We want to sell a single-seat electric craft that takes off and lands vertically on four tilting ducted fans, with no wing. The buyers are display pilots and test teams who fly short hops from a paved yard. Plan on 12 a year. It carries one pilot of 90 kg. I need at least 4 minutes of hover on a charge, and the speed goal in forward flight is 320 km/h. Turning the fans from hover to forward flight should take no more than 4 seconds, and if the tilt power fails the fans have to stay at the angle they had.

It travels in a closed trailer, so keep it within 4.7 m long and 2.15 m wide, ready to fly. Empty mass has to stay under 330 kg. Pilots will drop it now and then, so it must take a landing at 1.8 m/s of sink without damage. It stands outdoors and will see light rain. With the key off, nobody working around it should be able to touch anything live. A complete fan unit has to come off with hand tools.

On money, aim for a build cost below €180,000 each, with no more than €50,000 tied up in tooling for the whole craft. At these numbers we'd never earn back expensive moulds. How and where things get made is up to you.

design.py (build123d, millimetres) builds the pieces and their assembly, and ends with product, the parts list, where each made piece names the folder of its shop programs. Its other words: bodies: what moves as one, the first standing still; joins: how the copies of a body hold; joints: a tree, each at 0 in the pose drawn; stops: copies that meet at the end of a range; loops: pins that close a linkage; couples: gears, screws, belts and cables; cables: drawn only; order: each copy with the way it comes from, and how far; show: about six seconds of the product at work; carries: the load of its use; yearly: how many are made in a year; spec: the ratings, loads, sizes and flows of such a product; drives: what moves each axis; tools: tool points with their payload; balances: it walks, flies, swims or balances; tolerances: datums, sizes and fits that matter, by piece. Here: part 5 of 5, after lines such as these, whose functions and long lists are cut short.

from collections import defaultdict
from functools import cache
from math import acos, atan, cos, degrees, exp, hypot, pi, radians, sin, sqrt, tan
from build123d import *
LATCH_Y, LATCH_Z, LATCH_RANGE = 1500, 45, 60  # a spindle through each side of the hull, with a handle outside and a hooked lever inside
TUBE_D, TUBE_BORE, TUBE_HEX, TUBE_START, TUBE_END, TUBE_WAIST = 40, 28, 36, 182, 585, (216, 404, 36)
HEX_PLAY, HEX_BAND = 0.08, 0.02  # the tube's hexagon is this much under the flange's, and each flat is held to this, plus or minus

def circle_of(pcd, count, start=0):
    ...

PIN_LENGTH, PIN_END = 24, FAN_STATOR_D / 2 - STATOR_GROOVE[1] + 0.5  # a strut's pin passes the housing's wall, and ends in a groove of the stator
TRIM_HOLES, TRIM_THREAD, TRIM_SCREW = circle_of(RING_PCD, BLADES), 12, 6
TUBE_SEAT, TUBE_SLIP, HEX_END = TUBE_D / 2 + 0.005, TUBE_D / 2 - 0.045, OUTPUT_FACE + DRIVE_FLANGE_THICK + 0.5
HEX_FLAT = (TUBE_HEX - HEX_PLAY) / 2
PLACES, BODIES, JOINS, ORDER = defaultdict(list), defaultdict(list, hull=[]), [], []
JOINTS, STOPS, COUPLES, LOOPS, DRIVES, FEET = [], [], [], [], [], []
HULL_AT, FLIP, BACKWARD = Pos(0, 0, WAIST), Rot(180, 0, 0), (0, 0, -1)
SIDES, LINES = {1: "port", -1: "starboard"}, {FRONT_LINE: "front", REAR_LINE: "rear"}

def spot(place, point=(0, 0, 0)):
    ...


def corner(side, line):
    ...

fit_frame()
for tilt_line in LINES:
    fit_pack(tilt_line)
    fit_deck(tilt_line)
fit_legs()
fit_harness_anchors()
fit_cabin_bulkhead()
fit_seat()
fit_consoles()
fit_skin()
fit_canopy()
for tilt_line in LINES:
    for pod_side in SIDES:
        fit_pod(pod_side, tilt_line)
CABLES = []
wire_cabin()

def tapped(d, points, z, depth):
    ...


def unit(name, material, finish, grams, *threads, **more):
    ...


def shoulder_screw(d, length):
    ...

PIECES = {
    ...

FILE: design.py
    "Wood insert": unit("screw-in sleeve for plywood, M5 inside, 10 x 10, flange 12", "zinc", "zinc", 1.3, *tapped(5, [(0, 0)], -8.8, 6.5),
                        {"male": True, "d": 10, "pitch": -3, "from": [0, 0, 0], "to": [0, 0, -8.8]}),
    "Spring pin": unit(f"slotted spring pin ISO 8752 4 x {PIN_LENGTH}, heavy duty, 11.24 kN", "spring steel", "blackened steel", 1.4),
    "Standoff": {"bought": "STANDOFF M3x10"},
    "Washer M6": {"bought": "ISO7089 M6"},
    "Washer M8": {"bought": "ISO7089 M8"},
    "Washer M20": {"bought": "ISO7089 M20"},
    "Pole grommet": unit("rubber grommet for a 25 mm hole, 25 x 18, 1.5 mm panel", "silicone", "black rubber", 2, flexible=True),
    "Monitor grommet": unit("rubber grommet for a 25 mm hole, 25 x 5, 1.5 mm panel", "silicone", "black rubber", 3.4, flexible=True),
    "Shaft nut": {"bought": "ISO10511 M20x1.5"},
    "Button screw": {"bought": "ISO7380 M4x8"},
    "Trim screw": {"bought": f"ISO4026 M6x{TRIM_SCREW}"},
    "Countersunk screw": {"bought": "ISO10642 M4x10"},
    **{f"Nut M{d}": {"bought": f"ISO10511 M{d}"} for d in (5, 6, 8)},
    **{f"Shoulder screw {d}x{length}": shoulder_screw(d, length) for d, length in ((8, 12), (8, 40), (10, 10))},
    **{name: {"bought": "ISO4762 " + name.split()[1]} for name in PLACES if name.startswith("Screw ")},
}

CORNERS = [corner(side, line) for line in LINES for side in SIDES]


def flight(tilt, turns):
    return {**{name + " tilt": tilt for name in CORNERS}, **{name + " fan": 360 * turns for name in CORNERS}}


product = {
    "name": "Four ducted fan VTOL craft",
    "yearly": 12,
    "pieces": PIECES,
    "bodies": dict(BODIES),
    "joins": JOINS,
    "joints": JOINTS,
    "stops": STOPS,
    "couples": COUPLES,
    "loops": LOOPS,
    "drives": DRIVES,
    "tools": [{"on": "Seat pan-1", "at": spot(HULL_AT, (0, 1760, -20)), "payload_kg": 90}],
    "balances": True,
    "cables": CABLES,
    "order": ORDER,
    "show": [{"move": {"port latch": LATCH_RANGE, "starboard latch": LATCH_RANGE}, "seconds": 0.3}, {"move": {"canopy": 45}, "seconds": 0.8}, {"move": {"canopy": 0}, "seconds": 0.8},
             {"move": {"port latch": 0, "starboard latch": 0}, "seconds": 0.3}, {"move": flight(90, 1), "seconds": 1.5},
             {"move": flight(100, 4), "seconds": 1, "steady": True}, {"move": flight(0, 10), "seconds": 2, "steady": True}],
    "tolerances": {"Tilt tube": {"features": [{"at": [round(v, 3) for v in (*flat, (TUBE_START + HEX_END) / 2)], "place": HEX_BAND} for flat in circle_of(2 * HEX_FLAT, 6, 30)]}},
    "carries": [{"on": ["Seat pan-1"], "newtons": 900}],
    "spec": {"grams": 260000, "volts": 690,
             "loads": [{"on": "Motor housing-1", "newtons": 1320, "way": [0, -1, 0]}, {"on": "Motor housing-3", "newtons": 1320, "way": [0, 0, 1]}]},
}
